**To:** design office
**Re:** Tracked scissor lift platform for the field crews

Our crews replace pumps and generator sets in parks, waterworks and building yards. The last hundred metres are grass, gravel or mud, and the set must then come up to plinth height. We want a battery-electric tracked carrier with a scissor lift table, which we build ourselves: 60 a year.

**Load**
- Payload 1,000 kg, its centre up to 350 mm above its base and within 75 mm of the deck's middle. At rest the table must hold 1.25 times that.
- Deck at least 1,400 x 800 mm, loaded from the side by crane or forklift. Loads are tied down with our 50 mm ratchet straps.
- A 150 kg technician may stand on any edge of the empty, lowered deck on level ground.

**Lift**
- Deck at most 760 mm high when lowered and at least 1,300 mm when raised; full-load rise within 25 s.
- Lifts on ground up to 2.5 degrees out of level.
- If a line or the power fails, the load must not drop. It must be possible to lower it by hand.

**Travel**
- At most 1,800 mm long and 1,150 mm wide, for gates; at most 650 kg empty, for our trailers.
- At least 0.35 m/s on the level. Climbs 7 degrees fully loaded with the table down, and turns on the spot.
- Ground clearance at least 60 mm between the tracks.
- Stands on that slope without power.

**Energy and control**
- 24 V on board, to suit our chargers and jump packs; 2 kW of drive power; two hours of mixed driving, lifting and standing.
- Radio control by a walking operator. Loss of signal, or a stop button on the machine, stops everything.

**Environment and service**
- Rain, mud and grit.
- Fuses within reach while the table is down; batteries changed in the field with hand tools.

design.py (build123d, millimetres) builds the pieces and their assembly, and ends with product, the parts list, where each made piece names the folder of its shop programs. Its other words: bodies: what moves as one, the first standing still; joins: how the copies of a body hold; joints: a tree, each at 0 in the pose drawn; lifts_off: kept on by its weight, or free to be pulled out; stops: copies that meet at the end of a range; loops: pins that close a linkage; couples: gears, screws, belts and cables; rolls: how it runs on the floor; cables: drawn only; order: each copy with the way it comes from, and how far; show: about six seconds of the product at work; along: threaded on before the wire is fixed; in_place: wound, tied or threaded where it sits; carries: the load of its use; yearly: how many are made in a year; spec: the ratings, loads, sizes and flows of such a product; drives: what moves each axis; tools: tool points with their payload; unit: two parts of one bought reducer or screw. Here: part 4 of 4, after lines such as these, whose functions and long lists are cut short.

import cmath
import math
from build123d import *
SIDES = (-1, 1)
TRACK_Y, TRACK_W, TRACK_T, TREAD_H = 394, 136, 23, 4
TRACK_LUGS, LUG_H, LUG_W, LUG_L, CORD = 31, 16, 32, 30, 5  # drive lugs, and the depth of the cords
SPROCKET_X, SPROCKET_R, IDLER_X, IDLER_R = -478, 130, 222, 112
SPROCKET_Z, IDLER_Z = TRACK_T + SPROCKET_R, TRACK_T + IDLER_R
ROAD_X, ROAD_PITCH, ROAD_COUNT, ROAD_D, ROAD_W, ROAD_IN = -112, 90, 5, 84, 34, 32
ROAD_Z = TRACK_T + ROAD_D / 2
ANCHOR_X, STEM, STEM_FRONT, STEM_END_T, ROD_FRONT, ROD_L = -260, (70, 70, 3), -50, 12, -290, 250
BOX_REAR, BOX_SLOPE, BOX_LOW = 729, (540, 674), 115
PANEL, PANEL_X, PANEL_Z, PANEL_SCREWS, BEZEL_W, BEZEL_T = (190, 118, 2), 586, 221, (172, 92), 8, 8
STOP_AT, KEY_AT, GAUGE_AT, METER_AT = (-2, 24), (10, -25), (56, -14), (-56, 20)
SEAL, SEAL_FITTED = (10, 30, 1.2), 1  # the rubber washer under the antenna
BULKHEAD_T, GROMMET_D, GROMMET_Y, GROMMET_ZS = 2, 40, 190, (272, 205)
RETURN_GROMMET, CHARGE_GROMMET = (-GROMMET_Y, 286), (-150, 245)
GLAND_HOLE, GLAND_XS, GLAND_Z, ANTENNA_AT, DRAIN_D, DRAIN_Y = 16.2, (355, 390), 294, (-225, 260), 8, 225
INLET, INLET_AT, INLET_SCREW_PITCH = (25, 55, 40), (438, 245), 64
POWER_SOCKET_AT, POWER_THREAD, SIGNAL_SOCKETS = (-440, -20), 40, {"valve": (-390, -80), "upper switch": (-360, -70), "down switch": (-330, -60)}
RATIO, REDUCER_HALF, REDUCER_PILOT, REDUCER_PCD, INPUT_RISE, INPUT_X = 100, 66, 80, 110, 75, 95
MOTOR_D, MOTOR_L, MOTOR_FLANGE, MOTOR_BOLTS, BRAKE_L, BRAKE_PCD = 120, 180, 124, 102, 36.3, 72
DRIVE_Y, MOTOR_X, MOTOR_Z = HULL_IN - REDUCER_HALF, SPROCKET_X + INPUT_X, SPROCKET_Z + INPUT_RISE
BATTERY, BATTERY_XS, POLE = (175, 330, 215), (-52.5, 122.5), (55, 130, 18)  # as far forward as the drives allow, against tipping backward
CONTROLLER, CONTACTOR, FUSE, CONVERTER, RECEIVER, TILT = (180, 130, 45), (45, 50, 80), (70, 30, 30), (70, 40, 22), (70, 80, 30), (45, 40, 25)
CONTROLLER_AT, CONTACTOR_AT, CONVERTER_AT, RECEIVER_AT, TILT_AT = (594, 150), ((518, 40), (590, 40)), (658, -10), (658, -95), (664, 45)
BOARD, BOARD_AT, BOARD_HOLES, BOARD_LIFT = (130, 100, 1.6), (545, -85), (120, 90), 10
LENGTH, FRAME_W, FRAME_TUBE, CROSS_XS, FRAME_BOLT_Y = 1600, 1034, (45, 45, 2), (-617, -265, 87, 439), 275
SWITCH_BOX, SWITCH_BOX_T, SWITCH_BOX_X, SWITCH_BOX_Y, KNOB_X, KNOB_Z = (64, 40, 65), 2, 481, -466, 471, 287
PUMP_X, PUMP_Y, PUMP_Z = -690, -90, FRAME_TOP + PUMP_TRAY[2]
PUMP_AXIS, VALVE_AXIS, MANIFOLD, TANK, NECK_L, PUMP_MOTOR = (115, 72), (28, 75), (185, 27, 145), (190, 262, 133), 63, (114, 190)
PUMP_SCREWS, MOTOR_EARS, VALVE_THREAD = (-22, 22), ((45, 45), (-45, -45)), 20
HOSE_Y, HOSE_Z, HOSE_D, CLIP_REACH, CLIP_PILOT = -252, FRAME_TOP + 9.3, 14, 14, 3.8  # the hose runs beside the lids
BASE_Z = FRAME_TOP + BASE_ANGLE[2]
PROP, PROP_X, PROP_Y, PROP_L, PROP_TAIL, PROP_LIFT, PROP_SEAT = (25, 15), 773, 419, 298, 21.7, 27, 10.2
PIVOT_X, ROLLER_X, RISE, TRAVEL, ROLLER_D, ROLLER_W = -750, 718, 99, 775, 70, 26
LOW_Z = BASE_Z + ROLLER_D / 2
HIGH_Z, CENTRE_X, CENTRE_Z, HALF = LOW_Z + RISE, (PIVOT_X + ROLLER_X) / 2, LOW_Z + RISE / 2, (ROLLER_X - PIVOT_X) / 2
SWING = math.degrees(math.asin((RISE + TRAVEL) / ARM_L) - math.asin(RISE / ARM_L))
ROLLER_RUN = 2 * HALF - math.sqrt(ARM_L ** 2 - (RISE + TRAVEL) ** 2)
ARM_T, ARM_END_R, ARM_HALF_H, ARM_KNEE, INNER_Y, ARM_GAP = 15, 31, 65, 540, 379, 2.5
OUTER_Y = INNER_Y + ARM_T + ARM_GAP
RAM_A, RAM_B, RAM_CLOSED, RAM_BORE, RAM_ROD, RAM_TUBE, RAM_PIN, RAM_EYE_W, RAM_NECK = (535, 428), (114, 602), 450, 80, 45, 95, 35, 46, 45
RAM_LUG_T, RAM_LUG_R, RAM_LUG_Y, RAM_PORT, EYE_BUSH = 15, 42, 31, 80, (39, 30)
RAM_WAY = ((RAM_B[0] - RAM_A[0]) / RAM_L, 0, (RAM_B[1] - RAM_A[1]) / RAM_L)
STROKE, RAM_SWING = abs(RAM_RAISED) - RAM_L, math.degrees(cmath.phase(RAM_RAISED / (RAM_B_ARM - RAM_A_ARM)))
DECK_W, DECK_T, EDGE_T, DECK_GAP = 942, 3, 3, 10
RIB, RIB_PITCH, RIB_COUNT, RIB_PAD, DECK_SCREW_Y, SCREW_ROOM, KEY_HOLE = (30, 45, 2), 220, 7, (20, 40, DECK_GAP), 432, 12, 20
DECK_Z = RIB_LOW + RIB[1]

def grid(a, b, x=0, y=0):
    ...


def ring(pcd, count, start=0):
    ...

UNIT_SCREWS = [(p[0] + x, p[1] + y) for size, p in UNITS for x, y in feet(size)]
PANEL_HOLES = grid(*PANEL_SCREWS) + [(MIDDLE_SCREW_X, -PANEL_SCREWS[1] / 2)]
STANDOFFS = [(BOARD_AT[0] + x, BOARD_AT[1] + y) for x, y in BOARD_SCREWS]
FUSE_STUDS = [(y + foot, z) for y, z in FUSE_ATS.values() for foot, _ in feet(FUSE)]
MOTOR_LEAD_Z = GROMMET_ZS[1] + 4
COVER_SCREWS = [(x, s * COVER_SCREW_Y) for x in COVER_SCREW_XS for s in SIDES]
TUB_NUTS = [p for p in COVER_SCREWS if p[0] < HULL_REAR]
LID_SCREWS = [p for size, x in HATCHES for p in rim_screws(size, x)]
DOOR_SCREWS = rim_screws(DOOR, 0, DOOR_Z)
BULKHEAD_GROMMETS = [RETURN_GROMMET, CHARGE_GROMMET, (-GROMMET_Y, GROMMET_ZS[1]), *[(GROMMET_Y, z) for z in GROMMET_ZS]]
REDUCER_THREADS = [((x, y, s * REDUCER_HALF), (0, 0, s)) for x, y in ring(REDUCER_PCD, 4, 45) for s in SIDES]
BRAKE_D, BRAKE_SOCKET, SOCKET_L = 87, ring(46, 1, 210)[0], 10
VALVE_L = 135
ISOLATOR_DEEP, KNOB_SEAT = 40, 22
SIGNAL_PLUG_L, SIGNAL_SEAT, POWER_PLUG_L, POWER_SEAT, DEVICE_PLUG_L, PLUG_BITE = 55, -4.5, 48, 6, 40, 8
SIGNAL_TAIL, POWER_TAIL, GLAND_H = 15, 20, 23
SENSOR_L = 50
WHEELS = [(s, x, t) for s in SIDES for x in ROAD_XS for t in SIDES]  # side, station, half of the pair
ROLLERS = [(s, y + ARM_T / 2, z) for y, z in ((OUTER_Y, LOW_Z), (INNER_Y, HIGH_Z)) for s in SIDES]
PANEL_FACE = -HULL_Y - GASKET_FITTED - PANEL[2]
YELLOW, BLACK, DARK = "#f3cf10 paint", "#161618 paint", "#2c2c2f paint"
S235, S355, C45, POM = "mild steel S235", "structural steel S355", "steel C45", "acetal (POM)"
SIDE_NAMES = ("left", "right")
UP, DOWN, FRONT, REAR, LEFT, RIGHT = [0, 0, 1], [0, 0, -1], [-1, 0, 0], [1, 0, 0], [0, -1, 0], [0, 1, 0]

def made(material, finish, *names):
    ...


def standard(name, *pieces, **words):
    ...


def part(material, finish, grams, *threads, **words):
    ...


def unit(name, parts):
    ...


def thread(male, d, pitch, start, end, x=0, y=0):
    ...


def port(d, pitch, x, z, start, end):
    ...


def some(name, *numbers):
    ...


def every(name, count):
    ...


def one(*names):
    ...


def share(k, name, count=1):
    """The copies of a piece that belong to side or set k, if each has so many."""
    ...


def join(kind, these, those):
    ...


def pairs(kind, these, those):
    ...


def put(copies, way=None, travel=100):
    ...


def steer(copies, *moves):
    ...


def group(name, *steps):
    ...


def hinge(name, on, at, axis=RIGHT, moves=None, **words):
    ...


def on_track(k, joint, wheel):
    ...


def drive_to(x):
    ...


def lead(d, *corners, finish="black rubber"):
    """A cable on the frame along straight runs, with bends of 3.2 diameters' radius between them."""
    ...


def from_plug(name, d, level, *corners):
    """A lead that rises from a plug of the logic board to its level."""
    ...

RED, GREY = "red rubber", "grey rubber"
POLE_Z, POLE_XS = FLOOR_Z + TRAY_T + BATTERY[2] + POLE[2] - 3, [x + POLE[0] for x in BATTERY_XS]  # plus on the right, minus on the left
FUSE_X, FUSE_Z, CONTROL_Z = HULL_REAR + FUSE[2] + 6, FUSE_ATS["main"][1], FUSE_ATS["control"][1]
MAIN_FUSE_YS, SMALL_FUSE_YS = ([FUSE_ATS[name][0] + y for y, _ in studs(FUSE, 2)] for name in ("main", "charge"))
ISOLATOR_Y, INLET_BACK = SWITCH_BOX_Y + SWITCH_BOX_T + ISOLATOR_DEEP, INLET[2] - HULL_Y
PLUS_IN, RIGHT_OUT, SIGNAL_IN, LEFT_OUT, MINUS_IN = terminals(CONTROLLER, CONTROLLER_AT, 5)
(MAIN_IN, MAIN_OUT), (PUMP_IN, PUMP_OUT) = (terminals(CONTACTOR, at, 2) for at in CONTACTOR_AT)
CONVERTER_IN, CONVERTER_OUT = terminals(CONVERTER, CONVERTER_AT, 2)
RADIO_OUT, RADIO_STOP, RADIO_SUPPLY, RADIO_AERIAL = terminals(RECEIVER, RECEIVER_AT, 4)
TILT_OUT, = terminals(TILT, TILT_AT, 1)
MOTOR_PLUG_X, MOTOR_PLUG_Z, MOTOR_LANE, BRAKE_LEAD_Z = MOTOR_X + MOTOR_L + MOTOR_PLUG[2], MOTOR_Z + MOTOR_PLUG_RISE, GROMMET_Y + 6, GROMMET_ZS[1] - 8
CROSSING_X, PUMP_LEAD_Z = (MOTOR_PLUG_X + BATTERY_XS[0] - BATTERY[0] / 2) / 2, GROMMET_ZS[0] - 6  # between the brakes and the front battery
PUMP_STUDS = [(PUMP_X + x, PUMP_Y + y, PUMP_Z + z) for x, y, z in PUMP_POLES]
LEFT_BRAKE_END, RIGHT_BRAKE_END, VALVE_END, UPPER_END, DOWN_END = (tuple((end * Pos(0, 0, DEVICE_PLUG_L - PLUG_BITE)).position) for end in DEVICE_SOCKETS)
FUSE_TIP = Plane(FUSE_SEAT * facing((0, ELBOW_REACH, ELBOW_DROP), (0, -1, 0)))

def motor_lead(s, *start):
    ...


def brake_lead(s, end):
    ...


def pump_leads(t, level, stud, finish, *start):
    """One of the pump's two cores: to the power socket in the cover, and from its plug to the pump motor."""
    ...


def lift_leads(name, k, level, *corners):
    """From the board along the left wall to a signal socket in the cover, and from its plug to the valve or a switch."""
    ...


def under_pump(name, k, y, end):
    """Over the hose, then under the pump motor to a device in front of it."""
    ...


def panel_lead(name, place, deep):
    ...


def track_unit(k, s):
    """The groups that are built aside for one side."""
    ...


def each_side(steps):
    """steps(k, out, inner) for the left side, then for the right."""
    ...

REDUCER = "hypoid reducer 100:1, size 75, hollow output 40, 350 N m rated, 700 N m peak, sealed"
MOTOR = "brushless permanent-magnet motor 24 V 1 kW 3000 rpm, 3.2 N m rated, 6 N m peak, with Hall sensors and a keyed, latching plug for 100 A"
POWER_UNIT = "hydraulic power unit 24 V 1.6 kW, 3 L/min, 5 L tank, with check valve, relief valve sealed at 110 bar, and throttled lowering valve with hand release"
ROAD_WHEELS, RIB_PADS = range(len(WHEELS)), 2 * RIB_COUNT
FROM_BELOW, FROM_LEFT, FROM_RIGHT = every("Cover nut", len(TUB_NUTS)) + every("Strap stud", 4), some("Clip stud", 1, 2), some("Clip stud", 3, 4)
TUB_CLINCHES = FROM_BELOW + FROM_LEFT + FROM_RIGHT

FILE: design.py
LEFT_NUTS, RIGHT_NUTS = (some("Cover nut", *range(len(TUB_NUTS) + k, len(COVER_SCREWS) + 1, 2)) for k in (1, 2))

product = {
    "name": "Tracked carrier with scissor lift table",
    "yearly": 60,
    "pieces": {
        **made(S235, BLACK, "Tub", "Front plate", "Pocket tube", "Pocket end", "Ear", "Bulkhead", "Box floor", "Left box side", "Right box side", "Bezel", "Ledge", "Battery tray", "Left gusset", "Right gusset", "Gusset pad",
               "Beam floor", "Beam shelf", "Beam wall", "Beam guide", "Beam post", "Anchor", "Fork stem", "Stem end", "Fork bridge", "Fork cheek", "Keel", "Keel bar", "Bearing plate", "Bearing stay",
               "Outer disc"),
        **made(S355, BLACK, "Outrigger", "Outrigger web"),
        **made(C45, BLACK, "Sprocket hub", "Roller"),
        **made(S355, DARK, "Rear cross tube"),
        **made(S235, DARK, "Frame side", "Frame end", "Frame cross tube", "Frame sleeve", "Foot sleeve", "Pump tray", "Front bracket", "Switch box"),
        **made(S235, YELLOW, "Panel", "Blanking plate", "Base foot", "Rest pad", "Switch bracket", "Prop pin", "Service prop", "Tie tube",
               "Upper end", "Side guide", "Deck end", "Rib pad", "Centre pad"),
        **made(S355, YELLOW, "Outer arm", "Inner arm", "Thrust tube", "Torque tube", "Barrel lug", "Rod lug", "Lower lug", "Upper lug",
               "Left base angle", "Right base angle", "Base wall", "Upper beam", "Upper cross beam", "Roller rail", "Deck sheet", "Deck side", "Deck rib"),
        **made(S235, DARK, "Pin boss"),
        **made(C45, "chrome", "Pivot pin", "Centre pin", "Cylinder pin", "Roller stub"),
        **made(C45, "zinc steel", "Drive shaft", "Road axle", "Idler axle"),
        **made(S235, "zinc steel", "Centre washer", "Centre nut washer", "Shaft washer", "Wheel spacer", "Idler spacer", "Axle standoff", "Battery strap"),
        **made(S235, "#b08a28 yellow zinc steel", "Wheel cap"),
        **made("alloy steel 42CrMo4", "chrome", "Strap loop"),
        **made("aluminium 5052-H32", BLACK, "Hull cover", "Hull lid", "Box lid", "Rear door", "Inner disc"),
        **made("foam", "black EPDM foam", "Hull gasket", "Box gasket", "Door gasket", "Panel gasket", "Blanking gasket"),
        **made("aluminium 5052-H32", "aluminium", "Electrics plate"),
        **made("aluminium 6061-T6", "#161618 anodised aluminium", "Idler hub", "Tooth plate", "Idler disc"),
        **made(POM, "#4a4a4e plastic", "Road wheel"),
        **made("FR4", "green", "Logic board"),
        **standard("ISO4762 M3x6", "Board screw"), **standard("ISO4762 M3x6", "Locating screw", finish="blackened steel"), **standard("ISO4762 M3x8", "Standoff screw"),
        **standard("ISO4762 M4x8", "Unit screw", "Blanking screw", "Inlet screw", finish="blackened steel"),
        **standard("ISO4762 M4x10", "Panel screw", finish="blackened steel"), **standard("ISO4762 M4x45", "Brake screw"),
        **standard("CLINCH M4", "Unit nut", "Panel nut", "Blanking nut"), **standard("CLINCH M6", "Cover nut", "Lid nut", "Door nut", "Pump nut", "Loop nut"),
        **standard("STUD M4x12", "Fuse stud"), **standard("STUD M5x12", "Clip stud"), **standard("STUD M6x16", "Strap stud"),
        **standard("ISO10511 M4", "Fuse nut"), **standard("ISO7040 M5", "Clip nut"),
        **standard("ISO4762 M5x10", "Ledge screw"),
        **standard("ISO4762 M6x16", "Pump motor screw"), **standard("ISO4762 M6x20", "Keeper screw"), **standard("ISO4762 M6x65", "Idler screw"),
        **standard("ISO4762 M8x16", "Deck screw"), **standard("ISO4762 M8x20", "Motor screw"), **standard("ISO4762 M8x65", "Sprocket screw"), **standard("ISO4762 M8x90", "Gear pump screw"),
        **standard("ISO4762 M10x20", "Reducer screw", "Stay screw", "Keel screw", finish="zinc steel"), **standard("ISO4762 M10x25", "Bearing screw", finish="zinc steel"),
        **standard("ISO4762 M10x30", "Ear screw", finish="zinc steel"),
        **standard("ISO7380 M6x10", "Cover screw", "Lid screw", "Pump screw", finish="zinc steel"), **standard("ISO7380 M6x12", "Door screw", "Loop screw", finish="zinc steel"),
        **standard("ISO7380 M8x30", "Plate screw", finish="zinc steel"), **standard("ISO7380 M10x20", "Lower stay screw", finish="zinc steel"),
        **standard("ISO4017 M10x20", "Wheel bolt", finish="#b08a28 yellow zinc steel"), **standard("ISO4017 M10x35", "Gusset bolt"), **standard("ISO4017 M10x65", "Frame bolt"),
        **standard("ISO4017 M12x30", "Inner axle bolt", "Prop bolt"), **standard("ISO4017 M12x90", "Shaft bolt"), **standard("ISO4017 M12x55", "Outer axle bolt"), **standard("ISO4017 M12x70", "Foot bolt"), **standard("ISO4017 M16x70", "Centre bolt"),
        **standard("ISO7040 M6", "Idler nut", "Strap nut"), **standard("ISO7040 M10", "Ear nut", "Gusset nut", "Frame nut"), **standard("ISO7040 M12", "Foot nut"), **standard("ISO7040 M16", "Centre nut"),
        **standard("ISO4032 M16", "Tension nut", finish="blackened steel"),
        **standard("ISO7089 M10", "Ear washer", "Keel washer", "Stay washer", "Bearing washer"), **standard("ISO7089 M8", "Sprocket washer"), **standard("ISO7089 M12", "Foot washer"),
        **standard(f"ROD M16x{ROD_L}", "Tension rod", finish="blackened steel"), **standard("TAPPING 4.8x13", "Clip screw"),
        **standard("BEARING 6203", "Wheel inner ring", "Wheel outer ring"), **standard("BEARING 6205", "Idler inner ring", "Idler outer ring"),
        **standard("shaft circlip DIN 471 40 x 1.75, groove 37.5 x 1.85", "Sprocket circlip", **part("spring steel", "blackened spring steel", 6)),
        **standard("shaft circlip DIN 471 35 x 1.5, groove 33 x 1.6", "Cylinder circlip", **part("spring steel", "blackened spring steel", 4)),
        **standard("disc spring DIN 2093 A, 25 x 12.2 x 1.5, 2930 N", "Prop spring", **part("spring steel", "blackened spring steel", 4.4)),
        **standard("slotted spring pin ISO 8752 6 x 50, heavy duty, 26.04 kN", "Pivot spring pin", "Roller spring pin", **part("spring steel", "oiled spring steel", 6.6)),
        **standard("key DIN 6885 form A, 12 x 8, 70 long", "Shaft key", **part(C45, "bright steel", 51)),
        **standard("key DIN 6885 form A, 6 x 6, 28 long", "Motor key", **part(C45, "bright steel", 7.5)),
        **standard("key DIN 6885 form A, 5 x 5, 20 long", "Brake key", **part(C45, "bright steel", 3.7)),
        **standard("flanged plain bush 25 x 28 x 16.5, flange 35, plastic", "Pivot bush", **part("PA6-GF30", "#3a3a3a plastic", 3.7)),
        **standard("flanged plain bush 40 x 44 x 16, flange 52, high-load plastic for 120 MPa", "Centre bush", **part("PA6-GF30", "#3a3a3a plastic", 8)),
        **standard("wrapped composite bush 25 x 28 x 25", "Roller bush", **part("steel with a PTFE lining", "bronze", 23)),
        **standard("wrapped composite bush 35 x 39 x 30", "Eye bush", **part("steel with a PTFE lining", "bronze", 53)),
        **standard("pack of shim rings 25 x 35, steel, DIN 988, 2.5 thick together", "Thrust shim", **part("spring steel", "bright steel", 9.2)),
        **standard("brass spacer M3 x 10, tapped through", "Board standoff", **part("brass C360", "brass", 1.6, thread(False, 3, 0.5, 0, BOARD_LIFT))),
        **standard("rubber grommet for a 40 mm hole, 40 x 32, 2 mm panel", "Bulkhead grommet", **part("rubber", "black rubber", 6, flexible=True)),
        **standard("rubber grommet for a 40 mm hole, 40 x 32, 6 mm panel", "Web grommet", **part("rubber", "black rubber", 8, flexible=True)),
        **standard("rubber-lined P-clip DIN 3016, 14 x 12", "Hose clip", "Cable clip", **part("galvanised steel DX51D", "black rubber", 8)),
        **standard("self-adhesive EPDM foam pad 25 x 40 x 5", "Strap pad", "Tray pad", **part("EPDM foam", "black rubber", 1)),
        **standard("rubber terminal boot for the isolator, 34 x 46", "Isolator boot", **part("rubber", "black rubber", 11, flexible=True)),
        **unit("nylon gland M16 x 1.5 with lock nut, for cable of 4.5 to 10 mm, IP68", {
            "Cable gland": part("PA6", "black plastic", 6.4, thread(True, 16, 1.5, 0, -8)), "Gland nut": part("PA6", "black plastic", 1.3, thread(False, 16, 1.5, 0, 5))}),
        **unit("membrane breather M16 x 1.5, IP67", {"Breather": part("PA6", "black plastic", 4, thread(True, 16, 1.5, 0, -8)), "Breather nut": part("PA6", "black plastic", 1.3, thread(False, 16, 1.5, 0, 5))}),
        **unit("panel socket M12, A-coded, 4 poles, 250 V, 4 A, with M16 lock nut", {
            "Signal socket": part("brass C360", "nickel", 21, thread(True, 16, 1.5, 0, -SIGNAL_TAIL), thread(False, 12, 1, -5, 4)), "Signal socket nut": part("brass C360", "nickel", 2.8, thread(False, 16, 1.5, 0, 3))}),
        **standard("circular cable plug M12 A, 4 pins, straight, 250 V, 4 A", "Signal plug", **part("PA6 and brass", "black plastic", 23, thread(True, 12, 1, 0, 8.5))),
        **standard("moulded cable socket M12 A, 4 pins, straight, 250 V, 4 A, IP67", "Device plug", **part("TPU and brass", "black plastic", 14, thread(False, 12, 1, 0, PLUG_BITE))),
        **unit("keyed two-pole power connector 60 V 120 A, IP67, panel socket M40 with screw-on plug", {
            "Power socket": part("PA6-GF30 and copper", "black plastic", 95, thread(True, POWER_THREAD, 1.5, 0, -POWER_TAIL), thread(True, POWER_THREAD, 1.5, 4, 18)),
            "Power socket nut": part("PA6-GF30", "black plastic", 8, thread(False, POWER_THREAD, 1.5, 0, 6)),
            "Power plug": part("PA6-GF30 and copper", "black plastic", 110, thread(False, POWER_THREAD, 1.5, 0, 18 - POWER_SEAT))}),
        **standard(f"endless rubber track {TRACK_W} wide, {TRACK_LUGS} drive lugs, with steel cords", "Track", **part("rubber NR", "#55555a rubber", 8200)),
        **unit("stainless two-bolt flange bearing SS-UCFL204, shaft 20, bolts 90 apart", {"Flange bearing": part("stainless steel 304", "bright steel", 388), "Flange bearing ring": part("bearing steel 100Cr6", "bright steel", 72)}),
        **unit(REDUCER, {
            "Reducer housing": part("aluminium A380", BLACK, 5200, *[thread(False, 10, 1.5, z, z - 20 * way[2], x, y) for (x, y, z), way in REDUCER_THREADS],
                                    *[{"male": False, "d": 8, "pitch": 1.25, "from": [INPUT_X, y, z], "to": [INPUT_X - 14, y, z]} for y, z in grid(MOTOR_BOLTS, MOTOR_BOLTS, INPUT_RISE)]),
            "Reducer output": part("case-hardening steel 16MnCr5", "bright steel", 3100), "Reducer input": part("case-hardening steel 16MnCr5", "bright steel", 900)}),
        **unit(MOTOR, {"Motor stator": part("aluminium, electrical steel and copper", BLACK, 4400, *[thread(False, 4, 0.7, MOTOR_L, MOTOR_L - 12, x, y) for x, y in ring(BRAKE_PCD, 3, 90)]),
                       "Motor rotor": part("steel with magnets", "bright steel", 2400), "Motor plug": part("PA6-GF30 and copper", "black plastic", 90)}),
        **unit("spring-applied brake 4 N m, 24 V, bore 14, 87 x 36.3, with hand release and M12 connector", {
            "Brake body": part(S235, "zinc steel", 870, thread(True, 12, 1, BRAKE_L, BRAKE_L + SOCKET_L, *BRAKE_SOCKET)), "Brake disc": part("steel hub, aluminium disc with linings", "black linings", 80)}),
        **unit(f"hydraulic cylinder {RAM_BORE}/{RAM_ROD} x 220, eye ends for {RAM_PIN} mm pins, 180 bar, single-acting with breather", {
            "Cylinder barrel": part(S355, BLACK, 9500, port(16.7, 1.337, 0, RAM_PORT, -RAM_TUBE / 2 - 10.5, 1.5 - RAM_TUBE / 2)),
            "Cylinder rod": part(C45, "chrome", 6300)}),
        **standard("hose burst valve (velocity fuse) G 3/8, 250 bar, shuts at 8 L/min, with an adjustable 90 degree hose elbow", "Velocity fuse", **part("free-cutting steel 11SMnPb30", "zinc steel", 130, thread(True, 16.7, 1.337, 0, -10))),
        **unit(POWER_UNIT, {"Pump manifold": part("aluminium 6061-T6", BLACK, 2200, *[port(8, 1.25, PUMP_AXIS[0] + x, PUMP_AXIS[1], 0, -14) for x in PUMP_SCREWS],
                                                  *[port(6, 1, PUMP_AXIS[0] + x, PUMP_AXIS[1] - z, -MANIFOLD[1], 14 - MANIFOLD[1]) for x, z in MOTOR_EARS],
                                                  port(VALVE_THREAD, 1.5, *VALVE_AXIS, -MANIFOLD[1], 20 - MANIFOLD[1])),
                            "Oil tank": part("steel DC01 with 4 L of oil", BLACK, 5600), "Gear pump": part("aluminium and steel", "aluminium", 1200),
                            "Pump motor": part("steel and copper", BLACK, 6500), "Lowering valve": part("steel and copper", "chrome", 1100, thread(True, VALVE_THREAD, 1.5, 0, -18), thread(True, 12, 1, VALVE_L, VALVE_L - 15))}),
        **standard("sealed lead-acid battery 12 V 100 Ah, 330 x 175 x 215, with terminal caps", "Battery", **part("lead in ABS", "#303236 plastic", 29000)),
        **standard("sealed two-pole battery socket 24 V 80 A for the charger or a jump pack, keyed, with a pilot contact", "Charging inlet", **part("PC and copper", "grey plastic", 70)),
        **standard("bolt-down fuse 160 A 32 V, slow, in its holder", "Main fuse", **part("PA6-GF30", "black plastic", 110)),
        **standard("bolt-down fuse 80 A 32 V in its holder", "Charge fuse", **part("PA6-GF30", "black plastic", 100)),
        **standard("blade fuse 5 A 32 V in a holder with stud terminals", "Control fuse", **part("PA6-GF30", "black plastic", 90)),
        **standard("two-channel brushless motor controller 24 V, 2 x 120 A peak, with enable and precharge inputs", "Motor controller", **part("aluminium", "#161618 anodised aluminium", 1100)),
        **standard("DC contactor 200 A, coil 24 V 8 W", "Contactor", **part("PA6-GF30 and copper", "black plastic", 430)),
        **standard("DC converter 24 V to 12 V 2 A", "DC converter", **part("aluminium", "aluminium", 90)),
        **standard("radio remote control receiver 12 V, 2.4 GHz, with a 6 A stop relay that opens on stop or loss of signal", "Radio receiver", **part("ABS", "grey plastic", 140)),
        **standard("two-axis tilt switch 24 V, with contacts that open at 3 and at 8 degrees", "Tilt switch", **part("aluminium", "#161618 anodised aluminium", 90)),
        **unit("panel antenna 2.4 GHz, M10 stud", {"Antenna": part("ABS", "black plastic", 35, thread(True, 10, 1, 0, -14)), "Antenna seal": part("rubber EPDM", "black rubber", 1),
                                                     "Antenna nut": part("brass C360", "nickel", 3, thread(False, 10, 1, 0, 4))}),
        **unit("emergency stop mushroom button for a 22 mm hole, twist release, 2 NC", {
            "Stop button": part("PA6", "black plastic", 14, thread(True, 22, 1.5, -13, -0.5)), "Stop head": part("PA6", "red plastic", 14),
            "Stop nut": part("PA6", "grey plastic", 4, thread(False, 22, 1.5, 0, 6)), "Stop contacts": part("PA6", "grey plastic", 28)}),
        **unit("panel key switch 22 mm, off, on and spring-return start, 2 NO", {
            "Key switch": part("PA6", "black plastic", 30, thread(True, 22, 1.5, -13, -0.5)), "Key nut": part("PA6", "grey plastic", 4, thread(False, 22, 1.5, 0, 6)), "Key contacts": part("PA6", "grey plastic", 28)}),
        **unit("hour meter 24 V for a 22 mm hole", {"Hour meter": part("ABS", "black plastic", 25, thread(True, 22, 1.5, -30, -0.5)), "Meter nut": part("PA6", "grey plastic", 4, thread(False, 22, 1.5, 0, 6))}),
        **unit("battery gauge 24 V, 52 mm", {"Battery gauge": part("ABS", "black plastic", 80, thread(True, 52, 1.5, -40, -0.5)), "Gauge nut": part("PA6", "black plastic", 5, thread(False, 52, 1.5, 0, 6))}),
        **unit("battery isolator switch 250 A 48 V, push-pull", {
            "Isolator": part("PA6-GF30 and copper", "bright steel", 190, thread(True, 20, 1, 0, 10), thread(True, 8, 1.25, KNOB_SEAT, KNOB_SEAT + 10)),
            "Isolator nut": part("brass C360", "brass", 8, thread(False, 20, 1, 0, 5)), "Isolator knob": part("PA6", "#d98a10 plastic", 15, thread(False, 8, 1.25, 0, 12))}),
        **unit("inductive proximity switch M12 x 50, 24 V, PNP, 4 mm, with M12 connector", {"Limit switch": part("brass C360", "nickel", 25, thread(True, 12, 1, 0, -SENSOR_L)), "Switch nut": part("brass C360", "nickel", 4, thread(False, 12, 1, 0, 4))}),
    },
    "bodies": {
        "frame": ["Tub-1"],
        **{f"{side} sprocket": [c for name, count in (("Reducer output", 1), ("Drive shaft", 1), ("Shaft key", 2), ("Shaft washer", 1), ("Shaft bolt", 1), ("Sprocket hub", 1), ("Inner disc", 1), ("Tooth plate", 1), ("Outer disc", 1),
                                                       ("Sprocket washer", 6), ("Sprocket screw", 6), ("Sprocket circlip", 1), ("Flange bearing ring", 1)) for c in share(k, name, count)] for k, side in enumerate(SIDE_NAMES)},
        **{f"{side} rotor": [f"{name}-{k + 1}" for name in ("Motor rotor", "Reducer input", "Motor key", "Brake key", "Brake disc")] for k, side in enumerate(SIDE_NAMES)},
        **{f"{side} idler": [c for name, count in (("Idler hub", 1), ("Idler disc", 2), ("Idler screw", 3), ("Idler nut", 3), ("Idler outer ring", 2)) for c in share(k, name, count)] for k, side in enumerate(SIDE_NAMES)},
        **{f"road wheel {j + 1}": share(j, "Road wheel") + share(j, "Wheel outer ring", 2) for j in ROAD_WHEELS},
        "inner arms": [*one("Torque tube"), *[c for name in ("Tie tube", "Inner arm", "Rod lug", "Pivot bush", "Thrust shim", "Centre pin", "Centre washer", "Centre bolt", "Centre nut washer", "Centre nut") for c in every(name, 2)],
                       *[c for name in ("Roller stub", "Roller spring pin") for c in some(name, 3, 4)], "Cylinder pin-2", "Cylinder circlip-2", "Keeper screw-2"],
        "outer arms": [*one("Thrust tube", "Cylinder pin", "Cylinder circlip", "Keeper screw"), *[c for name in ("Outer arm", "Barrel lug", "Centre bush", "Roller stub", "Roller spring pin") for c in every(name, 2)],
                       *some("Pivot bush", 3, 4), *some("Thrust shim", 3, 4)],
        "deck": [*[c for name, count in (("Upper beam", 2), ("Upper end", 2), ("Upper cross beam", 2), ("Roller rail", 2), ("Side guide", 2), ("Upper lug", 4), ("Deck sheet", 1), ("Deck side", 2), ("Deck end", 2), ("Deck rib", RIB_COUNT),
                                         ("Rib pad", RIB_PADS), ("Centre pad", 1), ("Deck screw", RIB_PADS), ("Strap loop", 6), ("Loop screw", 12), ("Loop nut", 12)) for c in every(name, count)],
                 *[c for name in ("Pin boss", "Pivot pin", "Pivot spring pin") for c in some(name, 3, 4)]],
        **{f"roller {j}": [f"Roller-{j}", f"Roller bush-{j}"] for j in range(1, 5)},
        "barrel": one("Cylinder barrel", "Velocity fuse", "Eye bush"),
        "rod": ["Cylinder rod-1", "Eye bush-2"],
        **{f"{side} prop": share(k, "Service prop") for k, side in enumerate(SIDE_NAMES)},
        "stop head": one("Stop head"),
    },
    "joins": [  # welds are MAG fillet, butt or plug welds; screws in tapped steel take threadlocker, which is not listed
        *join("weld", one("Front plate", "Bulkhead", "Box floor", "Left box side", "Right box side") + one("Battery tray", "Outrigger") + every("Outrigger web", 2) + every("Beam shelf", 2), ["Tub-1"]),
        *join("weld", every("Ear", 4) + every("Pocket tube", 2), ["Front plate-1"]), *pairs("weld", every("Pocket end", 2), every("Pocket tube", 2)),
        *pairs("weld", every("Gusset pad", 2), one("Left gusset", "Right gusset")), *join("weld", one("Left box side", "Right box side"), ["Box floor-1"]),
        *pairs("weld", ["Bezel-1", "Ledge-1", "Ledge-2"], one("Left box side", "Bulkhead", "Box floor")),
        *join("weld", every("Beam wall", 2), one("Outrigger")),

        *[w for k in range(2) for w in (
            *join("weld", [f"Beam {name}-{k + 1}" for name in ("wall", "guide", "post")], share(k, "Beam floor") + share(k, "Beam shelf")),
            *join("weld", share(k, "Anchor") + share(k, "Outrigger web"), share(k, "Beam wall") + share(k, "Beam floor") + share(k, "Beam shelf")),
            *join("weld", share(k, "Stem end") + share(k, "Fork bridge"), share(k, "Fork stem")), *join("weld", share(k, "Fork cheek", 2), share(k, "Fork bridge")),
            *join("weld", share(k, "Keel bar", 2), share(k, "Keel")), *join("press", share(k, "Road axle", ROAD_COUNT), share(k, "Keel")),
            *join("press", share(k, "Idler outer ring", 2), share(k, "Idler hub")), *join("press", share(k, "Idler inner ring", 2), share(k, "Idler axle")),
            *join("weld", share(k, "Base foot", 2) + share(k, "Lower lug", 2) + share(k, "Rest pad", 2) + share(k, "Prop pin") + every("Base wall", 2), one(f"{SIDE_NAMES[k].title()} base angle")),
            *join("weld", share(k, "Roller rail") + share(k, "Side guide") + share(k, "Upper lug", 2) + every("Upper end", 2) + every("Upper cross beam", 2), share(k, "Upper beam")))],
        *[w for j in ROAD_WHEELS for w in (*join("press", share(j, "Wheel outer ring", 2), share(j, "Road wheel")), *join("press", share(j, "Wheel inner ring", 2), share(j // 2, "Road axle")))],
        *join("weld", every("Frame end", 2) + every("Frame cross tube", 3) + one("Rear cross tube"), every("Frame side", 2)),
        *pairs("weld", every("Frame sleeve", 10), some("Frame cross tube", 2, 2, 3, 3) + some("Rear cross tube", 1, 1) + some("Frame end", 1, 1, 1, 1)), *pairs("weld", every("Foot sleeve", 4), some("Frame side", 1, 1, 2, 2)),
        *join("weld", one("Pump tray"), one("Frame cross tube")), *join("weld", one("Front bracket"), one("Frame end")), ["Switch box-1", "Rear cross tube-1", "weld"],
        *join("weld", every("Lower lug", 4), ["Base wall-1"]), *join("weld", every("Switch bracket", 2), one("Left base angle")),
        *pairs("weld", every("Pin boss", 4), some("Lower lug", 1, 3) + some("Upper lug", 1, 3)),
        *join("weld", one("Thrust tube"), every("Outer arm", 2) + every("Barrel lug", 2)), *join("weld", one("Torque tube"), every("Inner arm", 2) + every("Rod lug", 2)), *join("weld", every("Tie tube", 2), every("Inner arm", 2)),
        *pairs("press", every("Pivot bush", 4), every("Inner arm", 2) + every("Outer arm", 2)), *pairs("press", every("Roller stub", 4), every("Outer arm", 2) + every("Inner arm", 2)),
        *pairs("press", every("Centre bush", 2), every("Outer arm", 2)), *pairs("press", every("Roller bush", 4), every("Roller", 4)),
        *pairs("press", every("Eye bush", 2), one("Cylinder barrel", "Cylinder rod")), *pairs("snap", every("Sprocket circlip", 2), every("Drive shaft", 2)),
        *pairs("snap", every("Cylinder circlip", 2), every("Cylinder pin", 2)),
        *pairs("press", every("Roller spring pin", 4), every("Roller stub", 4)), *pairs("press", every("Pivot spring pin", 4), every("Pin boss", 4)),
        *join("press", TUB_CLINCHES, ["Tub-1"]), *join("press", LEFT_NUTS + every("Panel nut", len(PANEL_HOLES)), one("Left box side")), *join("press", RIGHT_NUTS, one("Right box side")),
        *join("press", every("Lid nut", len(LID_SCREWS)), one("Hull cover")), *join("press", every("Door nut", len(DOOR_SCREWS)), one("Box floor")), *join("press", every("Fuse stud", len(FUSE_STUDS)), one("Bulkhead")),
        *join("press", every("Unit nut", len(UNIT_SCREWS)), one("Electrics plate")), *join("press", every("Blanking nut", 2), one("Panel")), *join("press", every("Pump nut", 4), one("Pump tray")),
        *[w for k in range(2) for w in (*join("press", share(k, "Loop nut", 6), share(k, "Deck side")), *join("glue", share(k, "Strap pad", 2), share(k, "Battery strap")))],
        *join("glue", one("Hull cover"), one("Tub", "Front plate", "Left box side", "Right box side", "Box floor")),  # a bead of polyurethane sealant
        *join("glue", every("Tray pad", 4), one("Battery tray")), ["Isolator boot-1", "Isolator-1", "press"],
        *join("weld", every("Deck side", 2) + every("Deck end", 2) + every("Deck rib", RIB_COUNT), one("Deck sheet")), *join("weld", every("Deck rib", RIB_COUNT), every("Deck side", 2)),
        *[[f"Rib pad-{j + 1}", f"Deck rib-{j // 2 + 1}", "weld"] for j in range(RIB_PADS)], ["Centre pad-1", f"Deck rib-{RIB_COUNT // 2 + 1}", "weld"],
    ],
    "joints": [
        *[j for side, s in zip(SIDE_NAMES, SIDES) for j in (
            hinge(f"{side} sprocket", "frame", (SPROCKET_X, s * TRACK_Y, SPROCKET_Z)),
            hinge(f"{side} rotor", "frame", (MOTOR_X, s * DRIVE_Y, MOTOR_Z), REAR),
            hinge(f"{side} idler", "frame", (IDLER_X, s * TRACK_Y, IDLER_Z)))],
        *[hinge(f"road wheel {j + 1}", "frame", (x, s * TRACK_Y + t * (ROAD_IN + ROAD_W / 2), ROAD_Z)) for j, (s, x, t) in enumerate(WHEELS)],
        hinge("lower pivot", "frame", (PIVOT_X, -INNER_Y, LOW_Z), LEFT, "inner arms", range=[0, SWING]),
        hinge("centre pivot", "inner arms", (CENTRE_X, -OUTER_Y, CENTRE_Z), RIGHT, "outer arms", range=[0, 2 * SWING]),
        hinge("upper pivot", "outer arms", (PIVOT_X, -OUTER_Y, HIGH_Z), LEFT, "deck", range=[0, SWING]),
        *[{"name": f"roller {j + 1}", "type": "slide", "on": "frame" if z == LOW_Z else "deck", "moves": f"roller {j + 1}", "at": [ROLLER_X, s * (y + ROLLER_W / 2), z], "axis": FRONT, "range": [0, ROLLER_RUN],
           "lifts_off": True} for j, (s, y, z) in enumerate(ROLLERS)],
        hinge("cylinder pivot", "outer arms", (RAM_A[0], 0, RAM_A[1]), LEFT, "barrel", range=[-2, math.ceil(RAM_SWING)]),
        {"name": "lift", "type": "slide", "on": "barrel", "moves": "rod", "at": [RAM_B[0], 0, RAM_B[1]], "axis": list(RAM_WAY), "range": [0, STROKE]},
        *[hinge(f"{side} prop", "frame", (PROP_X, s * PROP_Y, BASE_Z + PROP_LIFT), [0, 0, -s], range=[0, 90], after={"lift": STROKE}, holds_by=[f"Prop spring-{k + 1}", f"Service prop-{k + 1}"])
          for k, (side, s) in enumerate(zip(SIDE_NAMES, SIDES))],  # the spring's friction holds a prop against 18 N at its nose
        {"name": "stop", "type": "slide", "on": "frame", "moves": "stop head", "at": [PANEL_X + STOP_AT[0], PANEL_FACE, PANEL_Z + STOP_AT[1]], "axis": RIGHT, "range": [0, 5]},
    ],
    "stops": [{"joint": "lift", "at": 0, "between": ["Inner arm-1", "Rest pad-2"]}],
    "loops": [
        *[{"between": [f"roller {j + 1}", "outer arms" if z == LOW_Z else "inner arms"], "at": [ROLLER_X, s * (y + ROLLER_W / 2), z], "axis": RIGHT} for j, (s, y, z) in enumerate(ROLLERS)],
        {"between": ["rod", "inner arms"], "at": [RAM_B[0], 0, RAM_B[1]], "axis": RIGHT},
    ],
    "couples": [
        *[{"follows": f"{side} rotor", "drive": f"{side} sprocket", "ratio": RATIO, "between": [f"Reducer input-{k + 1}", f"Reducer output-{k + 1}"], "unit": True} for k, side in enumerate(SIDE_NAMES)],
        *[on_track(k, f"{side} idler", f"Idler disc-{2 * k + 1}") for k, side in enumerate(SIDE_NAMES)],
        *[on_track(int(s > 0), f"road wheel {j + 1}", f"Road wheel-{j + 1}") for j, (s, _, _) in enumerate(WHEELS)],
    ],
    "rolls": {"along": REAR, "wheels": []},
    "drives": [
        *[{"joint": f"{side} sprocket", "by": [f"Motor stator-{k + 1}", f"Motor rotor-{k + 1}"], "rated": 270, "peak": 500, "speed": 180, "brake": True} for k, side in enumerate(SIDE_NAMES)],
        {"joint": "lift", "by": one("Cylinder barrel", "Cylinder rod"), "rated": 52000, "peak": 52000, "speed": 10, "brake": True},  # the relief valve's 110 bar, less the losses in hose and seals; the check valve holds
    ],
    # Full speed needs the table down and the machine within 3 degrees; otherwise it creeps at 0.15 m/s. The table can always be lowered.
    "tools": [{"on": "Deck sheet-1", "at": [0, 0, DECK_Z + DECK_T], "payload_kg": 1000}],
    "carries": [{"on": one("Deck sheet"), "newtons": 9810}],
    # Rails and circuits:
    # 24 V power, fused at 160 A: two batteries in series, main fuse and main contactor in the plus lead, isolator in the minus lead; 25 mm2 cores, minus star at the controller.
    #   Track motors (2 x 50 A rated, 95 A peak for seconds): the controller's two channels; each has three silicone cores of 10 mm2 and its Hall leads in one sleeve.
    #   Pump motor (50 A at the payload, 90 A at most): the pump contactor, behind the main contactor, and the power connector in the cover.
    #   Charging inlet, fused at 80 A, 16 mm2: a 24 V charger that stands off the machine, or a jump pack. There is no mains on board.
    # 24 V control, 4 A: from the 5 A fuse at the tap to the logic board. Key switch, stop button and the receiver's stop relay lie in series with all coils and the controller's enable,
    #   so that any of them drops both contactors, applies both brakes and shuts the lowering valve. The key's start position resets.
    #   The tilt switch's 3 degree contact lies in series with the pump contactor's coil. That contact or the deck-down switch, each through a diode, enables the controller; without either the board applies the brakes.
    #   The board precharges the controller through 47 ohms and reads its bus: the main contactor closes only on a charged bus, and a bus that stays up with the stop open bars the start.
    #   Five outputs of the board: main contactor, pump contactor, left brake, right brake, lowering valve; it also feeds hour meter and gauge.
    #   Its inputs, all through dividers: upper limit switch, deck-down switch, both tilt contacts, start, stop, radio stop, the inlet's pilot contact, the receiver's data. A serial lead commands the controller.
    # 12 V, 0.3 A: DC converter, for the radio receiver.  5 V, 50 mA: the board's regulator, for its microcontroller and a service lamp behind the door.
    "cables": [
        lead(9, (POLE_XS[0] + 5, POLE[1] - 7.5, POLE_Z), (POLE_XS[1] - 5, 7.5 - POLE[1], POLE_Z)),
        lead(9, (POLE_XS[1] + 9, POLE[1], POLE_Z), (260, POLE[1], POLE_Z), (400, GROMMET_Y - 7, FUSE_Z), (FUSE_X, GROMMET_Y - 7, FUSE_Z), (FUSE_X, MAIN_FUSE_YS[1] + 5, FUSE_Z), finish=RED),
        lead(9, (FUSE_X, MAIN_FUSE_YS[0], FUSE_Z - 5), (FUSE_X, MAIN_FUSE_YS[0], MAIN_IN[2] - 4), (MAIN_IN[0] - 1, MAIN_IN[1] + 5, MAIN_IN[2] - 4), finish=RED),
        lead(9, (MAIN_OUT[0] + 5, MAIN_OUT[1], MAIN_OUT[2] - 4), (PUMP_IN[0] - 5, PUMP_IN[1], PUMP_IN[2] - 4), finish=RED),
        lead(9, MAIN_OUT, (*MAIN_OUT[:2], 255), (*PLUS_IN[:2], 255), PLUS_IN, finish=RED),
        lead(9, (POLE_XS[0] + 9, -POLE[1], POLE_Z), (40, -POLE[1], POLE_Z), (90, -155, POLE_Z), (250, -155, POLE_Z), (GLAND_XS[0], -155, GLAND_Z), (GLAND_XS[0], -310, GLAND_Z),
             (KNOB_X, -390, KNOB_Z - 8), (KNOB_X, ISOLATOR_Y, KNOB_Z - 8)),
        lead(9, (KNOB_X, ISOLATOR_Y, KNOB_Z + 8), (KNOB_X, -375, KNOB_Z + 8), (GLAND_XS[1], -305, GLAND_Z), (GLAND_XS[1], -GROMMET_Y, GLAND_Z), (MINUS_IN[0], -GROMMET_Y, GLAND_Z), (*MINUS_IN[:2], GLAND_Z), MINUS_IN),
        *pump_leads(1, PUMP_LEAD_Z, PUMP_STUDS[1], RED, PUMP_OUT, (*PUMP_OUT[:2], PUMP_LEAD_Z)),
        *pump_leads(-1, PUMP_LEAD_Z + 11, PUMP_STUDS[0], "black rubber", (MINUS_IN[0], MINUS_IN[1] + 5, MINUS_IN[2] - 3), (MINUS_IN[0], MOTOR_LANE, MINUS_IN[2] - 3)),
        motor_lead(-1, (LEFT_OUT[0] - 4, LEFT_OUT[1] - 3, LEFT_OUT[2] - 2), (LEFT_OUT[0] - 10, -GROMMET_Y + 8, LEFT_OUT[2] - 2), (560, -GROMMET_Y + 4, LEFT_OUT[2] - 2), (500, -MOTOR_LANE, MOTOR_LEAD_Z)),
        motor_lead(1, (RIGHT_OUT[0] - 4, RIGHT_OUT[1] + 3, RIGHT_OUT[2] - 2), (495, MOTOR_LANE, MOTOR_LEAD_Z)),
        brake_lead(-1, LEFT_BRAKE_END), brake_lead(1, RIGHT_BRAKE_END),
        *under_pump("valve", -1, VALVE_END[1] - 14, VALVE_END),
        *under_pump("upper switch", 0, UPPER_END[1] + 20, UPPER_END),
        *lift_leads("down switch", 1, DOWN_END[2], DOWN_END),
        panel_lead("meter", METER_AT, 30), panel_lead("stop", STOP_AT, 47), panel_lead("key", KEY_AT, 47), panel_lead("gauge", GAUGE_AT, 40),
        lead(7, (FUSE_X, MAIN_FUSE_YS[0] - 5, FUSE_Z), (FUSE_X, SMALL_FUSE_YS[1] + 5, FUSE_Z), finish=RED),
        lead(7, (FUSE_X, SMALL_FUSE_YS[1], FUSE_Z - 5), (FUSE_X, SMALL_FUSE_YS[1], CONTROL_Z + 5), finish=RED),
        from_plug("supply", 4, CONTROL_Z, (FUSE_X + 4, SMALL_FUSE_YS[0], None)),
        from_plug("supply", 3, 205, (555, -10, None), (555, 100, None), (MINUS_IN[0] - 4, MINUS_IN[1] - 3, None), (MINUS_IN[0] - 4, MINUS_IN[1] - 3, MINUS_IN[2])),
        from_plug("main coil", 3, 170, (None, CONTACTOR_AT[0][1] - CONTACTOR[1] / 2, None)),
        from_plug("pump coil", 3, 170, (CONTACTOR_AT[1][0], -15, None), (CONTACTOR_AT[1][0], CONTACTOR_AT[1][1] - CONTACTOR[1] / 2, None)),
        from_plug("controller", 4, 246, (*SIGNAL_IN[:2], None), SIGNAL_IN),
        from_plug("receiver", 4, 205, (RADIO_OUT[0], None, None), (*RADIO_OUT[:2], None), RADIO_OUT),
        from_plug("radio stop", 4, 225, (*RADIO_STOP[:2], None), RADIO_STOP),
        from_plug("tilt", 4, 235, (*TILT_OUT[:2], None), TILT_OUT),
        from_plug("converter", 3, 232, (*CONVERTER_IN[:2], None), CONVERTER_IN),
        lead(3, CONVERTER_OUT, (*CONVERTER_OUT[:2], 195), (*RADIO_SUPPLY[:2], 195), RADIO_SUPPLY, finish=GREY),
        lead(3, RADIO_AERIAL, (*RADIO_AERIAL[:2], ANTENNA_AT[1]), (RADIO_AERIAL[0], *ANTENNA_AT), (BOX_REAR + SEAL_FITTED - 14, *ANTENNA_AT)),
        lead(7, (INLET_AT[0], INLET_BACK, INLET_AT[1] - 8), (INLET_AT[0], CHARGE_GROMMET[0], INLET_AT[1] - 8), (FUSE_X, CHARGE_GROMMET[0], INLET_AT[1] - 8), (FUSE_X, -110, INLET_AT[1] - 8), (FUSE_X, -60, FUSE_Z),
             (FUSE_X, SMALL_FUSE_YS[0] - 5, FUSE_Z), finish=RED),
        lead(7, (INLET_AT[0], INLET_BACK, INLET_AT[1] + 8), (INLET_AT[0], CHARGE_GROMMET[0], INLET_AT[1] + 8), (MINUS_IN[0], CHARGE_GROMMET[0], INLET_AT[1] + 8), (MINUS_IN[0], 50, INLET_AT[1] + 8),
             (MINUS_IN[0], 115, MINUS_IN[2] - 3), (MINUS_IN[0], MINUS_IN[1] - 5, MINUS_IN[2] - 3)),
        from_plug("charger", 3, INLET_AT[1], (None, CHARGE_GROMMET[0] + 9, None), (INLET_AT[0] - 8, CHARGE_GROMMET[0] + 9, None), (INLET_AT[0] - 8, INLET_BACK, None)),
        {"d": HOSE_D, "finish": "black rubber", "through": [  # the pressure hose, SAE 100R16 DN 6, hangs free from its last clip to the cylinder
            ["frame", [PUMP_X + MANIFOLD[0] + 22, PUMP_Y - MANIFOLD[1] / 2, PUMP_Z + 18], REAR], *[["frame", [x + t * 20, HOSE_Y, HOSE_Z], REAR] for x in CROSS_XS[1:3] for t in SIDES],
            ["barrel", list(FUSE_TIP.origin), list(FUSE_TIP.z_dir)]]},
    ],
    "order": [
        # weldments
        group("left wall", put(one("Left box side")), put(LEFT_NUTS, DOWN, 20), put(every("Panel nut", len(PANEL_HOLES)), RIGHT, 20)),
        group("right wall", put(one("Right box side")), put(RIGHT_NUTS, DOWN, 20)),
        group("rear wall", put(one("Box floor")), put(every("Door nut", len(DOOR_SCREWS)), FRONT, 20)),
        group("partition", put(one("Bulkhead")), put(every("Fuse stud", len(FUSE_STUDS)), FRONT, 30)),
        group("front wall", put(one("Front plate")), put(every("Pocket tube", 2), REAR), put(every("Pocket end", 2), REAR), put(every("Ear", 4), FRONT)),
        group("tray", put(one("Pump tray")), put(every("Pump nut", 4), DOWN, 20)),
        *each_side(lambda k, out, inner: [group(f"{SIDE_NAMES[k]} edge", put(share(k, "Deck side")), put(share(k, "Loop nut", 6), inner, 20))]),
        group("hull", put(["Tub-1"]), put(FROM_BELOW, DOWN, 30), put(FROM_LEFT, LEFT, 30), put(FROM_RIGHT, RIGHT, 30), put(["@front wall"], FRONT), put(one("Outrigger"), LEFT, 750),
              *each_side(lambda k, out, inner: [steer(share(k, "Outrigger web"), [0, 115 * inner[1], 0], [0, 0, 300])]), put(one("Battery tray"), UP, 300),
              put(["@partition"], REAR), put(["@rear wall"], REAR), put(["@left wall"], LEFT), put(["@right wall"], RIGHT), put(one("Bezel"), LEFT), steer(["Ledge-1"], [15, 0, 0], [0, 0, 250]), steer(["Ledge-2"], [-15, 0, 0], [0, 0, 250]),
              *each_side(lambda k, out, inner: [put(share(k, name), out, 250) for name in ("Beam wall", "Beam floor", "Anchor", "Beam guide", "Beam post", "Beam shelf")])),
        *each_side(lambda k, out, inner: [
            group(f"{SIDE_NAMES[k]} fork", put(share(k, "Fork stem")), put(share(k, "Stem end"), FRONT), put(share(k, "Fork bridge"), REAR), put(share(k, "Fork cheek", 2), REAR, 200)),
            group(f"{SIDE_NAMES[k]} keel", put(share(k, "Keel")), put(share(k, "Keel bar", 2), UP)),
            group(f"{SIDE_NAMES[k]} gusset", put(one(f"{SIDE_NAMES[k].title()} gusset")), put(share(k, "Gusset pad"), FRONT))]),
        group("carrier frame", put(every("Frame cross tube", 3) + one("Rear cross tube")), *each_side(lambda k, out, inner: [put(share(k, "Frame side"), out)]), put(["Frame end-1"], FRONT), put(["Frame end-2"], REAR),
              put(every("Frame sleeve", 10) + every("Foot sleeve", 4), UP), put(["@tray"], UP), put(one("Front bracket", "Switch box"), DOWN)),
        group("lift base", put(one("Left base angle", "Right base angle")), put(["Base wall-1"], FRONT), put(["Base wall-2"], REAR), put(every("Lower lug", 4), UP),
              *each_side(lambda k, out, inner: [put(share(k, "Base foot", 2), out), put(share(k, "Pin boss"), inner, 400)]), put(every("Rest pad", 4) + every("Switch bracket", 2) + every("Prop pin", 2), UP)),
        group("outer frame", put(one("Thrust tube")), put(every("Barrel lug", 2), UP), *each_side(lambda k, out, inner: [put(share(k, "Outer arm"), out)])),
        group("inner frame", put(one("Torque tube") + every("Tie tube", 2)), put(every("Rod lug", 2), UP, 250), *each_side(lambda k, out, inner: [put(share(k, "Inner arm"), out)])),
        group("upper frame", put(every("Upper cross beam", 2)), *each_side(lambda k, out, inner: [put(share(k, "Upper beam"), out)]), put(["Upper end-1"], FRONT), put(["Upper end-2"], REAR),
              put(every("Upper lug", 4) + every("Roller rail", 2) + every("Side guide", 2), DOWN), put(some("Pin boss", 3, 4), DOWN)),
        group("top plate", put(one("Deck sheet")), *[put([f"@{side} edge"], DOWN) for side in SIDE_NAMES], *[put(every(name, count), DOWN) for name, count in (("Deck end", 2), ("Deck rib", RIB_COUNT), ("Rib pad", RIB_PADS), ("Centre pad", 1))]),
        # groups built on the bench
        *track_unit(0, -1), *track_unit(1, 1),
        group("electrics", put(one("Electrics plate")), put(every("Unit nut", len(UNIT_SCREWS)), DOWN), put(every("Board standoff", len(STANDOFFS)), UP), put(every("Standoff screw", len(STANDOFFS)), DOWN), put(one("Logic board"), UP), put(every("Board screw", len(STANDOFFS)), UP),
              put(one("Motor controller", "DC converter", "Radio receiver", "Tilt switch") + every("Contactor", 2), UP), put(every("Unit screw", len(UNIT_SCREWS)), UP)),
        group("control panel", put(one("Panel")), put(every("Blanking nut", 2), RIGHT), put(one("Stop button", "Stop head"), LEFT), put(one("Key switch", "Hour meter", "Battery gauge", "Blanking gasket"), LEFT), put(one("Blanking plate"), LEFT), put(every("Blanking screw", 2) + every("Locating screw", 2), LEFT),
              put(one("Stop nut", "Key nut", "Meter nut", "Gauge nut"), RIGHT), put(one("Stop contacts", "Key contacts"), RIGHT)),
        *[group(f"roller {j + 1}", put(share(j, "Roller")), put(share(j, "Roller bush"), [0, s, 0])) for j, (s, _, _) in enumerate(ROLLERS)],
        *[group(f"{name} arms", put([f"@{name} frame"]), *each_side(lambda k, out, inner: [
            put(share(bush + k, "Pivot bush"), out), *([put(share(k, "Centre bush"), inner)] if name == "outer" else []),
            put(share(stub + k, "Roller stub"), out), put([f"@roller {stub + k + 1}"], out), put(share(stub + k, "Roller spring pin"), UP)])) for name, bush, stub in (("outer", 2, 0), ("inner", 0, 2))],
        group("power unit", put(one("Pump manifold")), put(one("Gear pump"), RIGHT), put(every("Gear pump screw", 2), RIGHT, 220), put(one("Oil tank"), RIGHT, 220),
              put(one("Pump motor"), LEFT), put(every("Pump motor screw", 2), LEFT, 220), put(one("Lowering valve"), LEFT, 220), put(["Device plug-3"], LEFT)),
        group("base", put(["@lift base"]), put(every("Limit switch", 2), RIGHT), put(some("Switch nut", 1, 3), LEFT, 30), put(some("Switch nut", 2, 4), RIGHT),
              put(every("Service prop", 2), UP), put(every("Prop spring", 2), UP), put(every("Prop bolt", 2), UP), put(some("Device plug", 4, 5), RIGHT, 30)),
        group("cover", put(one("Hull cover")), put(every("Lid nut", len(LID_SCREWS)), DOWN, 20), put(one("Power socket") + every("Signal socket", 3), UP), put(one("Power socket nut") + every("Signal socket nut", 3), DOWN)),
        *[group(f"strap {k + 1}", put(share(k, "Battery strap")), put(share(k, "Strap pad", 2), DOWN, 250)) for k in range(2)],
        group("cylinder", put(one("Cylinder barrel", "Cylinder rod")), put(every("Eye bush", 2), LEFT), put(one("Velocity fuse"), LEFT)),
        group("deck", put(["@upper frame"]), put(["@top plate"], UP), put(every("Deck screw", RIB_PADS), DOWN, 150),
              *each_side(lambda k, out, inner: [put(share(k, "Strap loop", 3), out), put(share(k, "Loop screw", 6), out)])),
        # the carrier
        put(["@hull"]),
        *each_side(lambda k, out, inner: [
            put(share(k, "Ear washer"), FRONT), steer(share(k, "Ear screw"), [0, 30 * out[1], 0], [-60, 0, 0]), steer(share(k, "Ear nut"), [0, 30 * inner[1], 0], [-60, 0, 0]),
            steer([f"@{SIDE_NAMES[k]} gearmotor"], [0, 5 * inner[1], 0], [0, 0, 300]), put(share(k, "Reducer screw", 4), out), put(share(k, "Motor plug") + share(k, "Device plug"), REAR, 30),
            put([f"@{SIDE_NAMES[k]} tensioner"], REAR, 400), put(some("Tension nut", 3 * k + 3), FRONT, 300),
            put([f"@{SIDE_NAMES[k]} shaft"], out, 300), put(share(k, "Shaft washer"), inner, 30), steer(share(k, "Shaft bolt"), [0, 95 * inner[1], 0], [0, 0, 250]),
            put([f"@{SIDE_NAMES[k]} sprocket"], out, 200), put(share(k, "Sprocket circlip"), out),
            put([f"@{SIDE_NAMES[k]} outboard bearing"], out), put(share(k, "Stay washer"), UP), put(share(k, "Stay screw"), UP), put(share(k, "Lower stay screw", 2), DOWN),
            put([f"@{SIDE_NAMES[k]} bogie"], DOWN), *[step for name in ("Keel washer", "Keel screw") for step in (
                steer(some(name, 5 * k + 1, 5 * k + 3), [0, 0, 22], [0, 60 * out[1], 0]), steer(some(name, 3 * k + 2, 3 * k + 4), [0, 0, 22], [0, 40 * inner[1], 0], [0, 0, -120]))],
            {"put": share(k, "Track"), "in_place": "wound"}]),  # with the idler run 50 forward, the endless track is laid over sprocket and idler
        put(every("Bulkhead grommet", len(BULKHEAD_GROMMETS)) + every("Web grommet", 4), REAR, 30), put(every("Cable gland", 2) + one("Charging inlet"), LEFT), put(every("Inlet screw", 2), LEFT),
        put(every("Gland nut", 2), RIGHT, 30), put(one("Breather"), RIGHT), put(one("Breather nut"), LEFT, 30),
        *each_side(lambda k, out, inner: [put(share(k, name, 2), inner) for name in ("Cable clip", "Clip nut")]),
        put(some("Tray pad", 1, 2), REAR, 30), put(some("Tray pad", 3, 4), FRONT, 30), *[put([name], UP, 300) for name in every("Battery", 2)],
        put(["@strap 1"], UP, 300), put(["@strap 2"], UP, 300), put(every("Strap nut", 4), UP, 300),
        put(["@electrics"], UP, 250), put(every("Ledge screw", 4), UP, 250), put(one("Antenna seal"), REAR), put(one("Antenna"), REAR), put(one("Antenna nut"), FRONT),
        put(one("Main fuse", "Charge fuse", "Control fuse"), REAR, 20), put(every("Fuse nut", len(FUSE_STUDS)), REAR, 20),
        put(one("Panel gasket"), LEFT), put(["@control panel"], LEFT), put(every("Panel screw", len(PANEL_HOLES)), LEFT),
        put(["@cover"], UP), put(every("Cover screw", len(COVER_SCREWS)), UP),
        put(every("Hull gasket", 2) + one("Box gasket"), UP), put(every("Hull lid", 2) + one("Box lid"), UP), put(every("Lid screw", len(LID_SCREWS)), UP),
        put(one("Door gasket"), REAR), put(one("Rear door"), REAR), put(every("Door screw", len(DOOR_SCREWS)), REAR),
        *each_side(lambda k, out, inner: [put([f"@{SIDE_NAMES[k]} gusset"], FRONT), put(share(k, "Gusset bolt", 2), out, 60), steer(share(k, "Gusset nut", 2), [0, 20 * inner[1], 0], [-60, 0, 0])]),
        put(["@carrier frame"], UP), put(every("Frame bolt", 6), UP), put(some("Frame bolt", 7, 8, 9, 10), DOWN), put(every("Frame nut", 6), DOWN, 30), put(some("Frame nut", 7, 8, 9, 10), UP),
        steer(one("Isolator"), [0, 40, 0], [0, 0, -150]), put(one("Isolator nut"), LEFT), put(one("Isolator knob"), LEFT), put(one("Isolator boot"), RIGHT, 50),
        # the lift
        put(["@power unit"], UP), put(every("Pump screw", 4), UP, 200), put(every("Hose clip", 2), UP), put(every("Clip screw", 2), UP), put(one("Power plug") + every("Signal plug", 3), UP),
        put(["@base"], UP, 200), put(every("Foot washer", 4), UP), put(every("Foot bolt", 4), UP), put(every("Foot nut", 4), DOWN),
        put(["@outer arms"], UP, 200), put(["@inner arms"], UP, 250),
        *each_side(lambda k, out, inner: [steer(share(k, "Thrust shim"), [60, 0, 0], [0, 25 * out[1], 0], [0, 0, 150]), put(share(k, "Pivot pin"), out, 200), put(share(k, "Pivot spring pin"), UP),
                                          *[steer(share(k, name), [0, reach * out[1], 0], [0, 0, 120]) for name, reach in (("Centre pin", 35), ("Centre washer", 20))],
                                          put(share(k, "Centre bolt"), out), put(share(k, "Centre nut washer"), inner), put(share(k, "Centre nut"), inner)]),
        put(["@cylinder"], UP, 250), put(every("Cylinder pin", 2), LEFT, 110), put(every("Keeper screw", 2), LEFT, 30), put(every("Cylinder circlip", 2), RIGHT, 30),
        put(["@deck"], UP, 200), put(some("Thrust shim", 3, 4), FRONT),
        *each_side(lambda k, out, inner: [put(share(2 + k, "Pivot pin"), out, 150)]), put(some("Pivot spring pin", 3, 4), FRONT),
    ],
    "show": [
        {"move": drive_to(-600), "seconds": 1.5},
        {"move": {"lift": STROKE}, "seconds": 2},
        {"move": {"lift": 0}, "seconds": 1.5},
        {"move": drive_to(0), "seconds": 1.5},
    ],
    "spec": {
        "grams": 500000,
        "size": [LENGTH, FRAME_W, DECK_Z + DECK_T], "volts": 24, "watts": 2000, "run_hours": 2,
        "loads": [{"on": "Deck sheet-1", "newtons": 12260, "way": DOWN}],  # 1.25 times the payload
    },
}
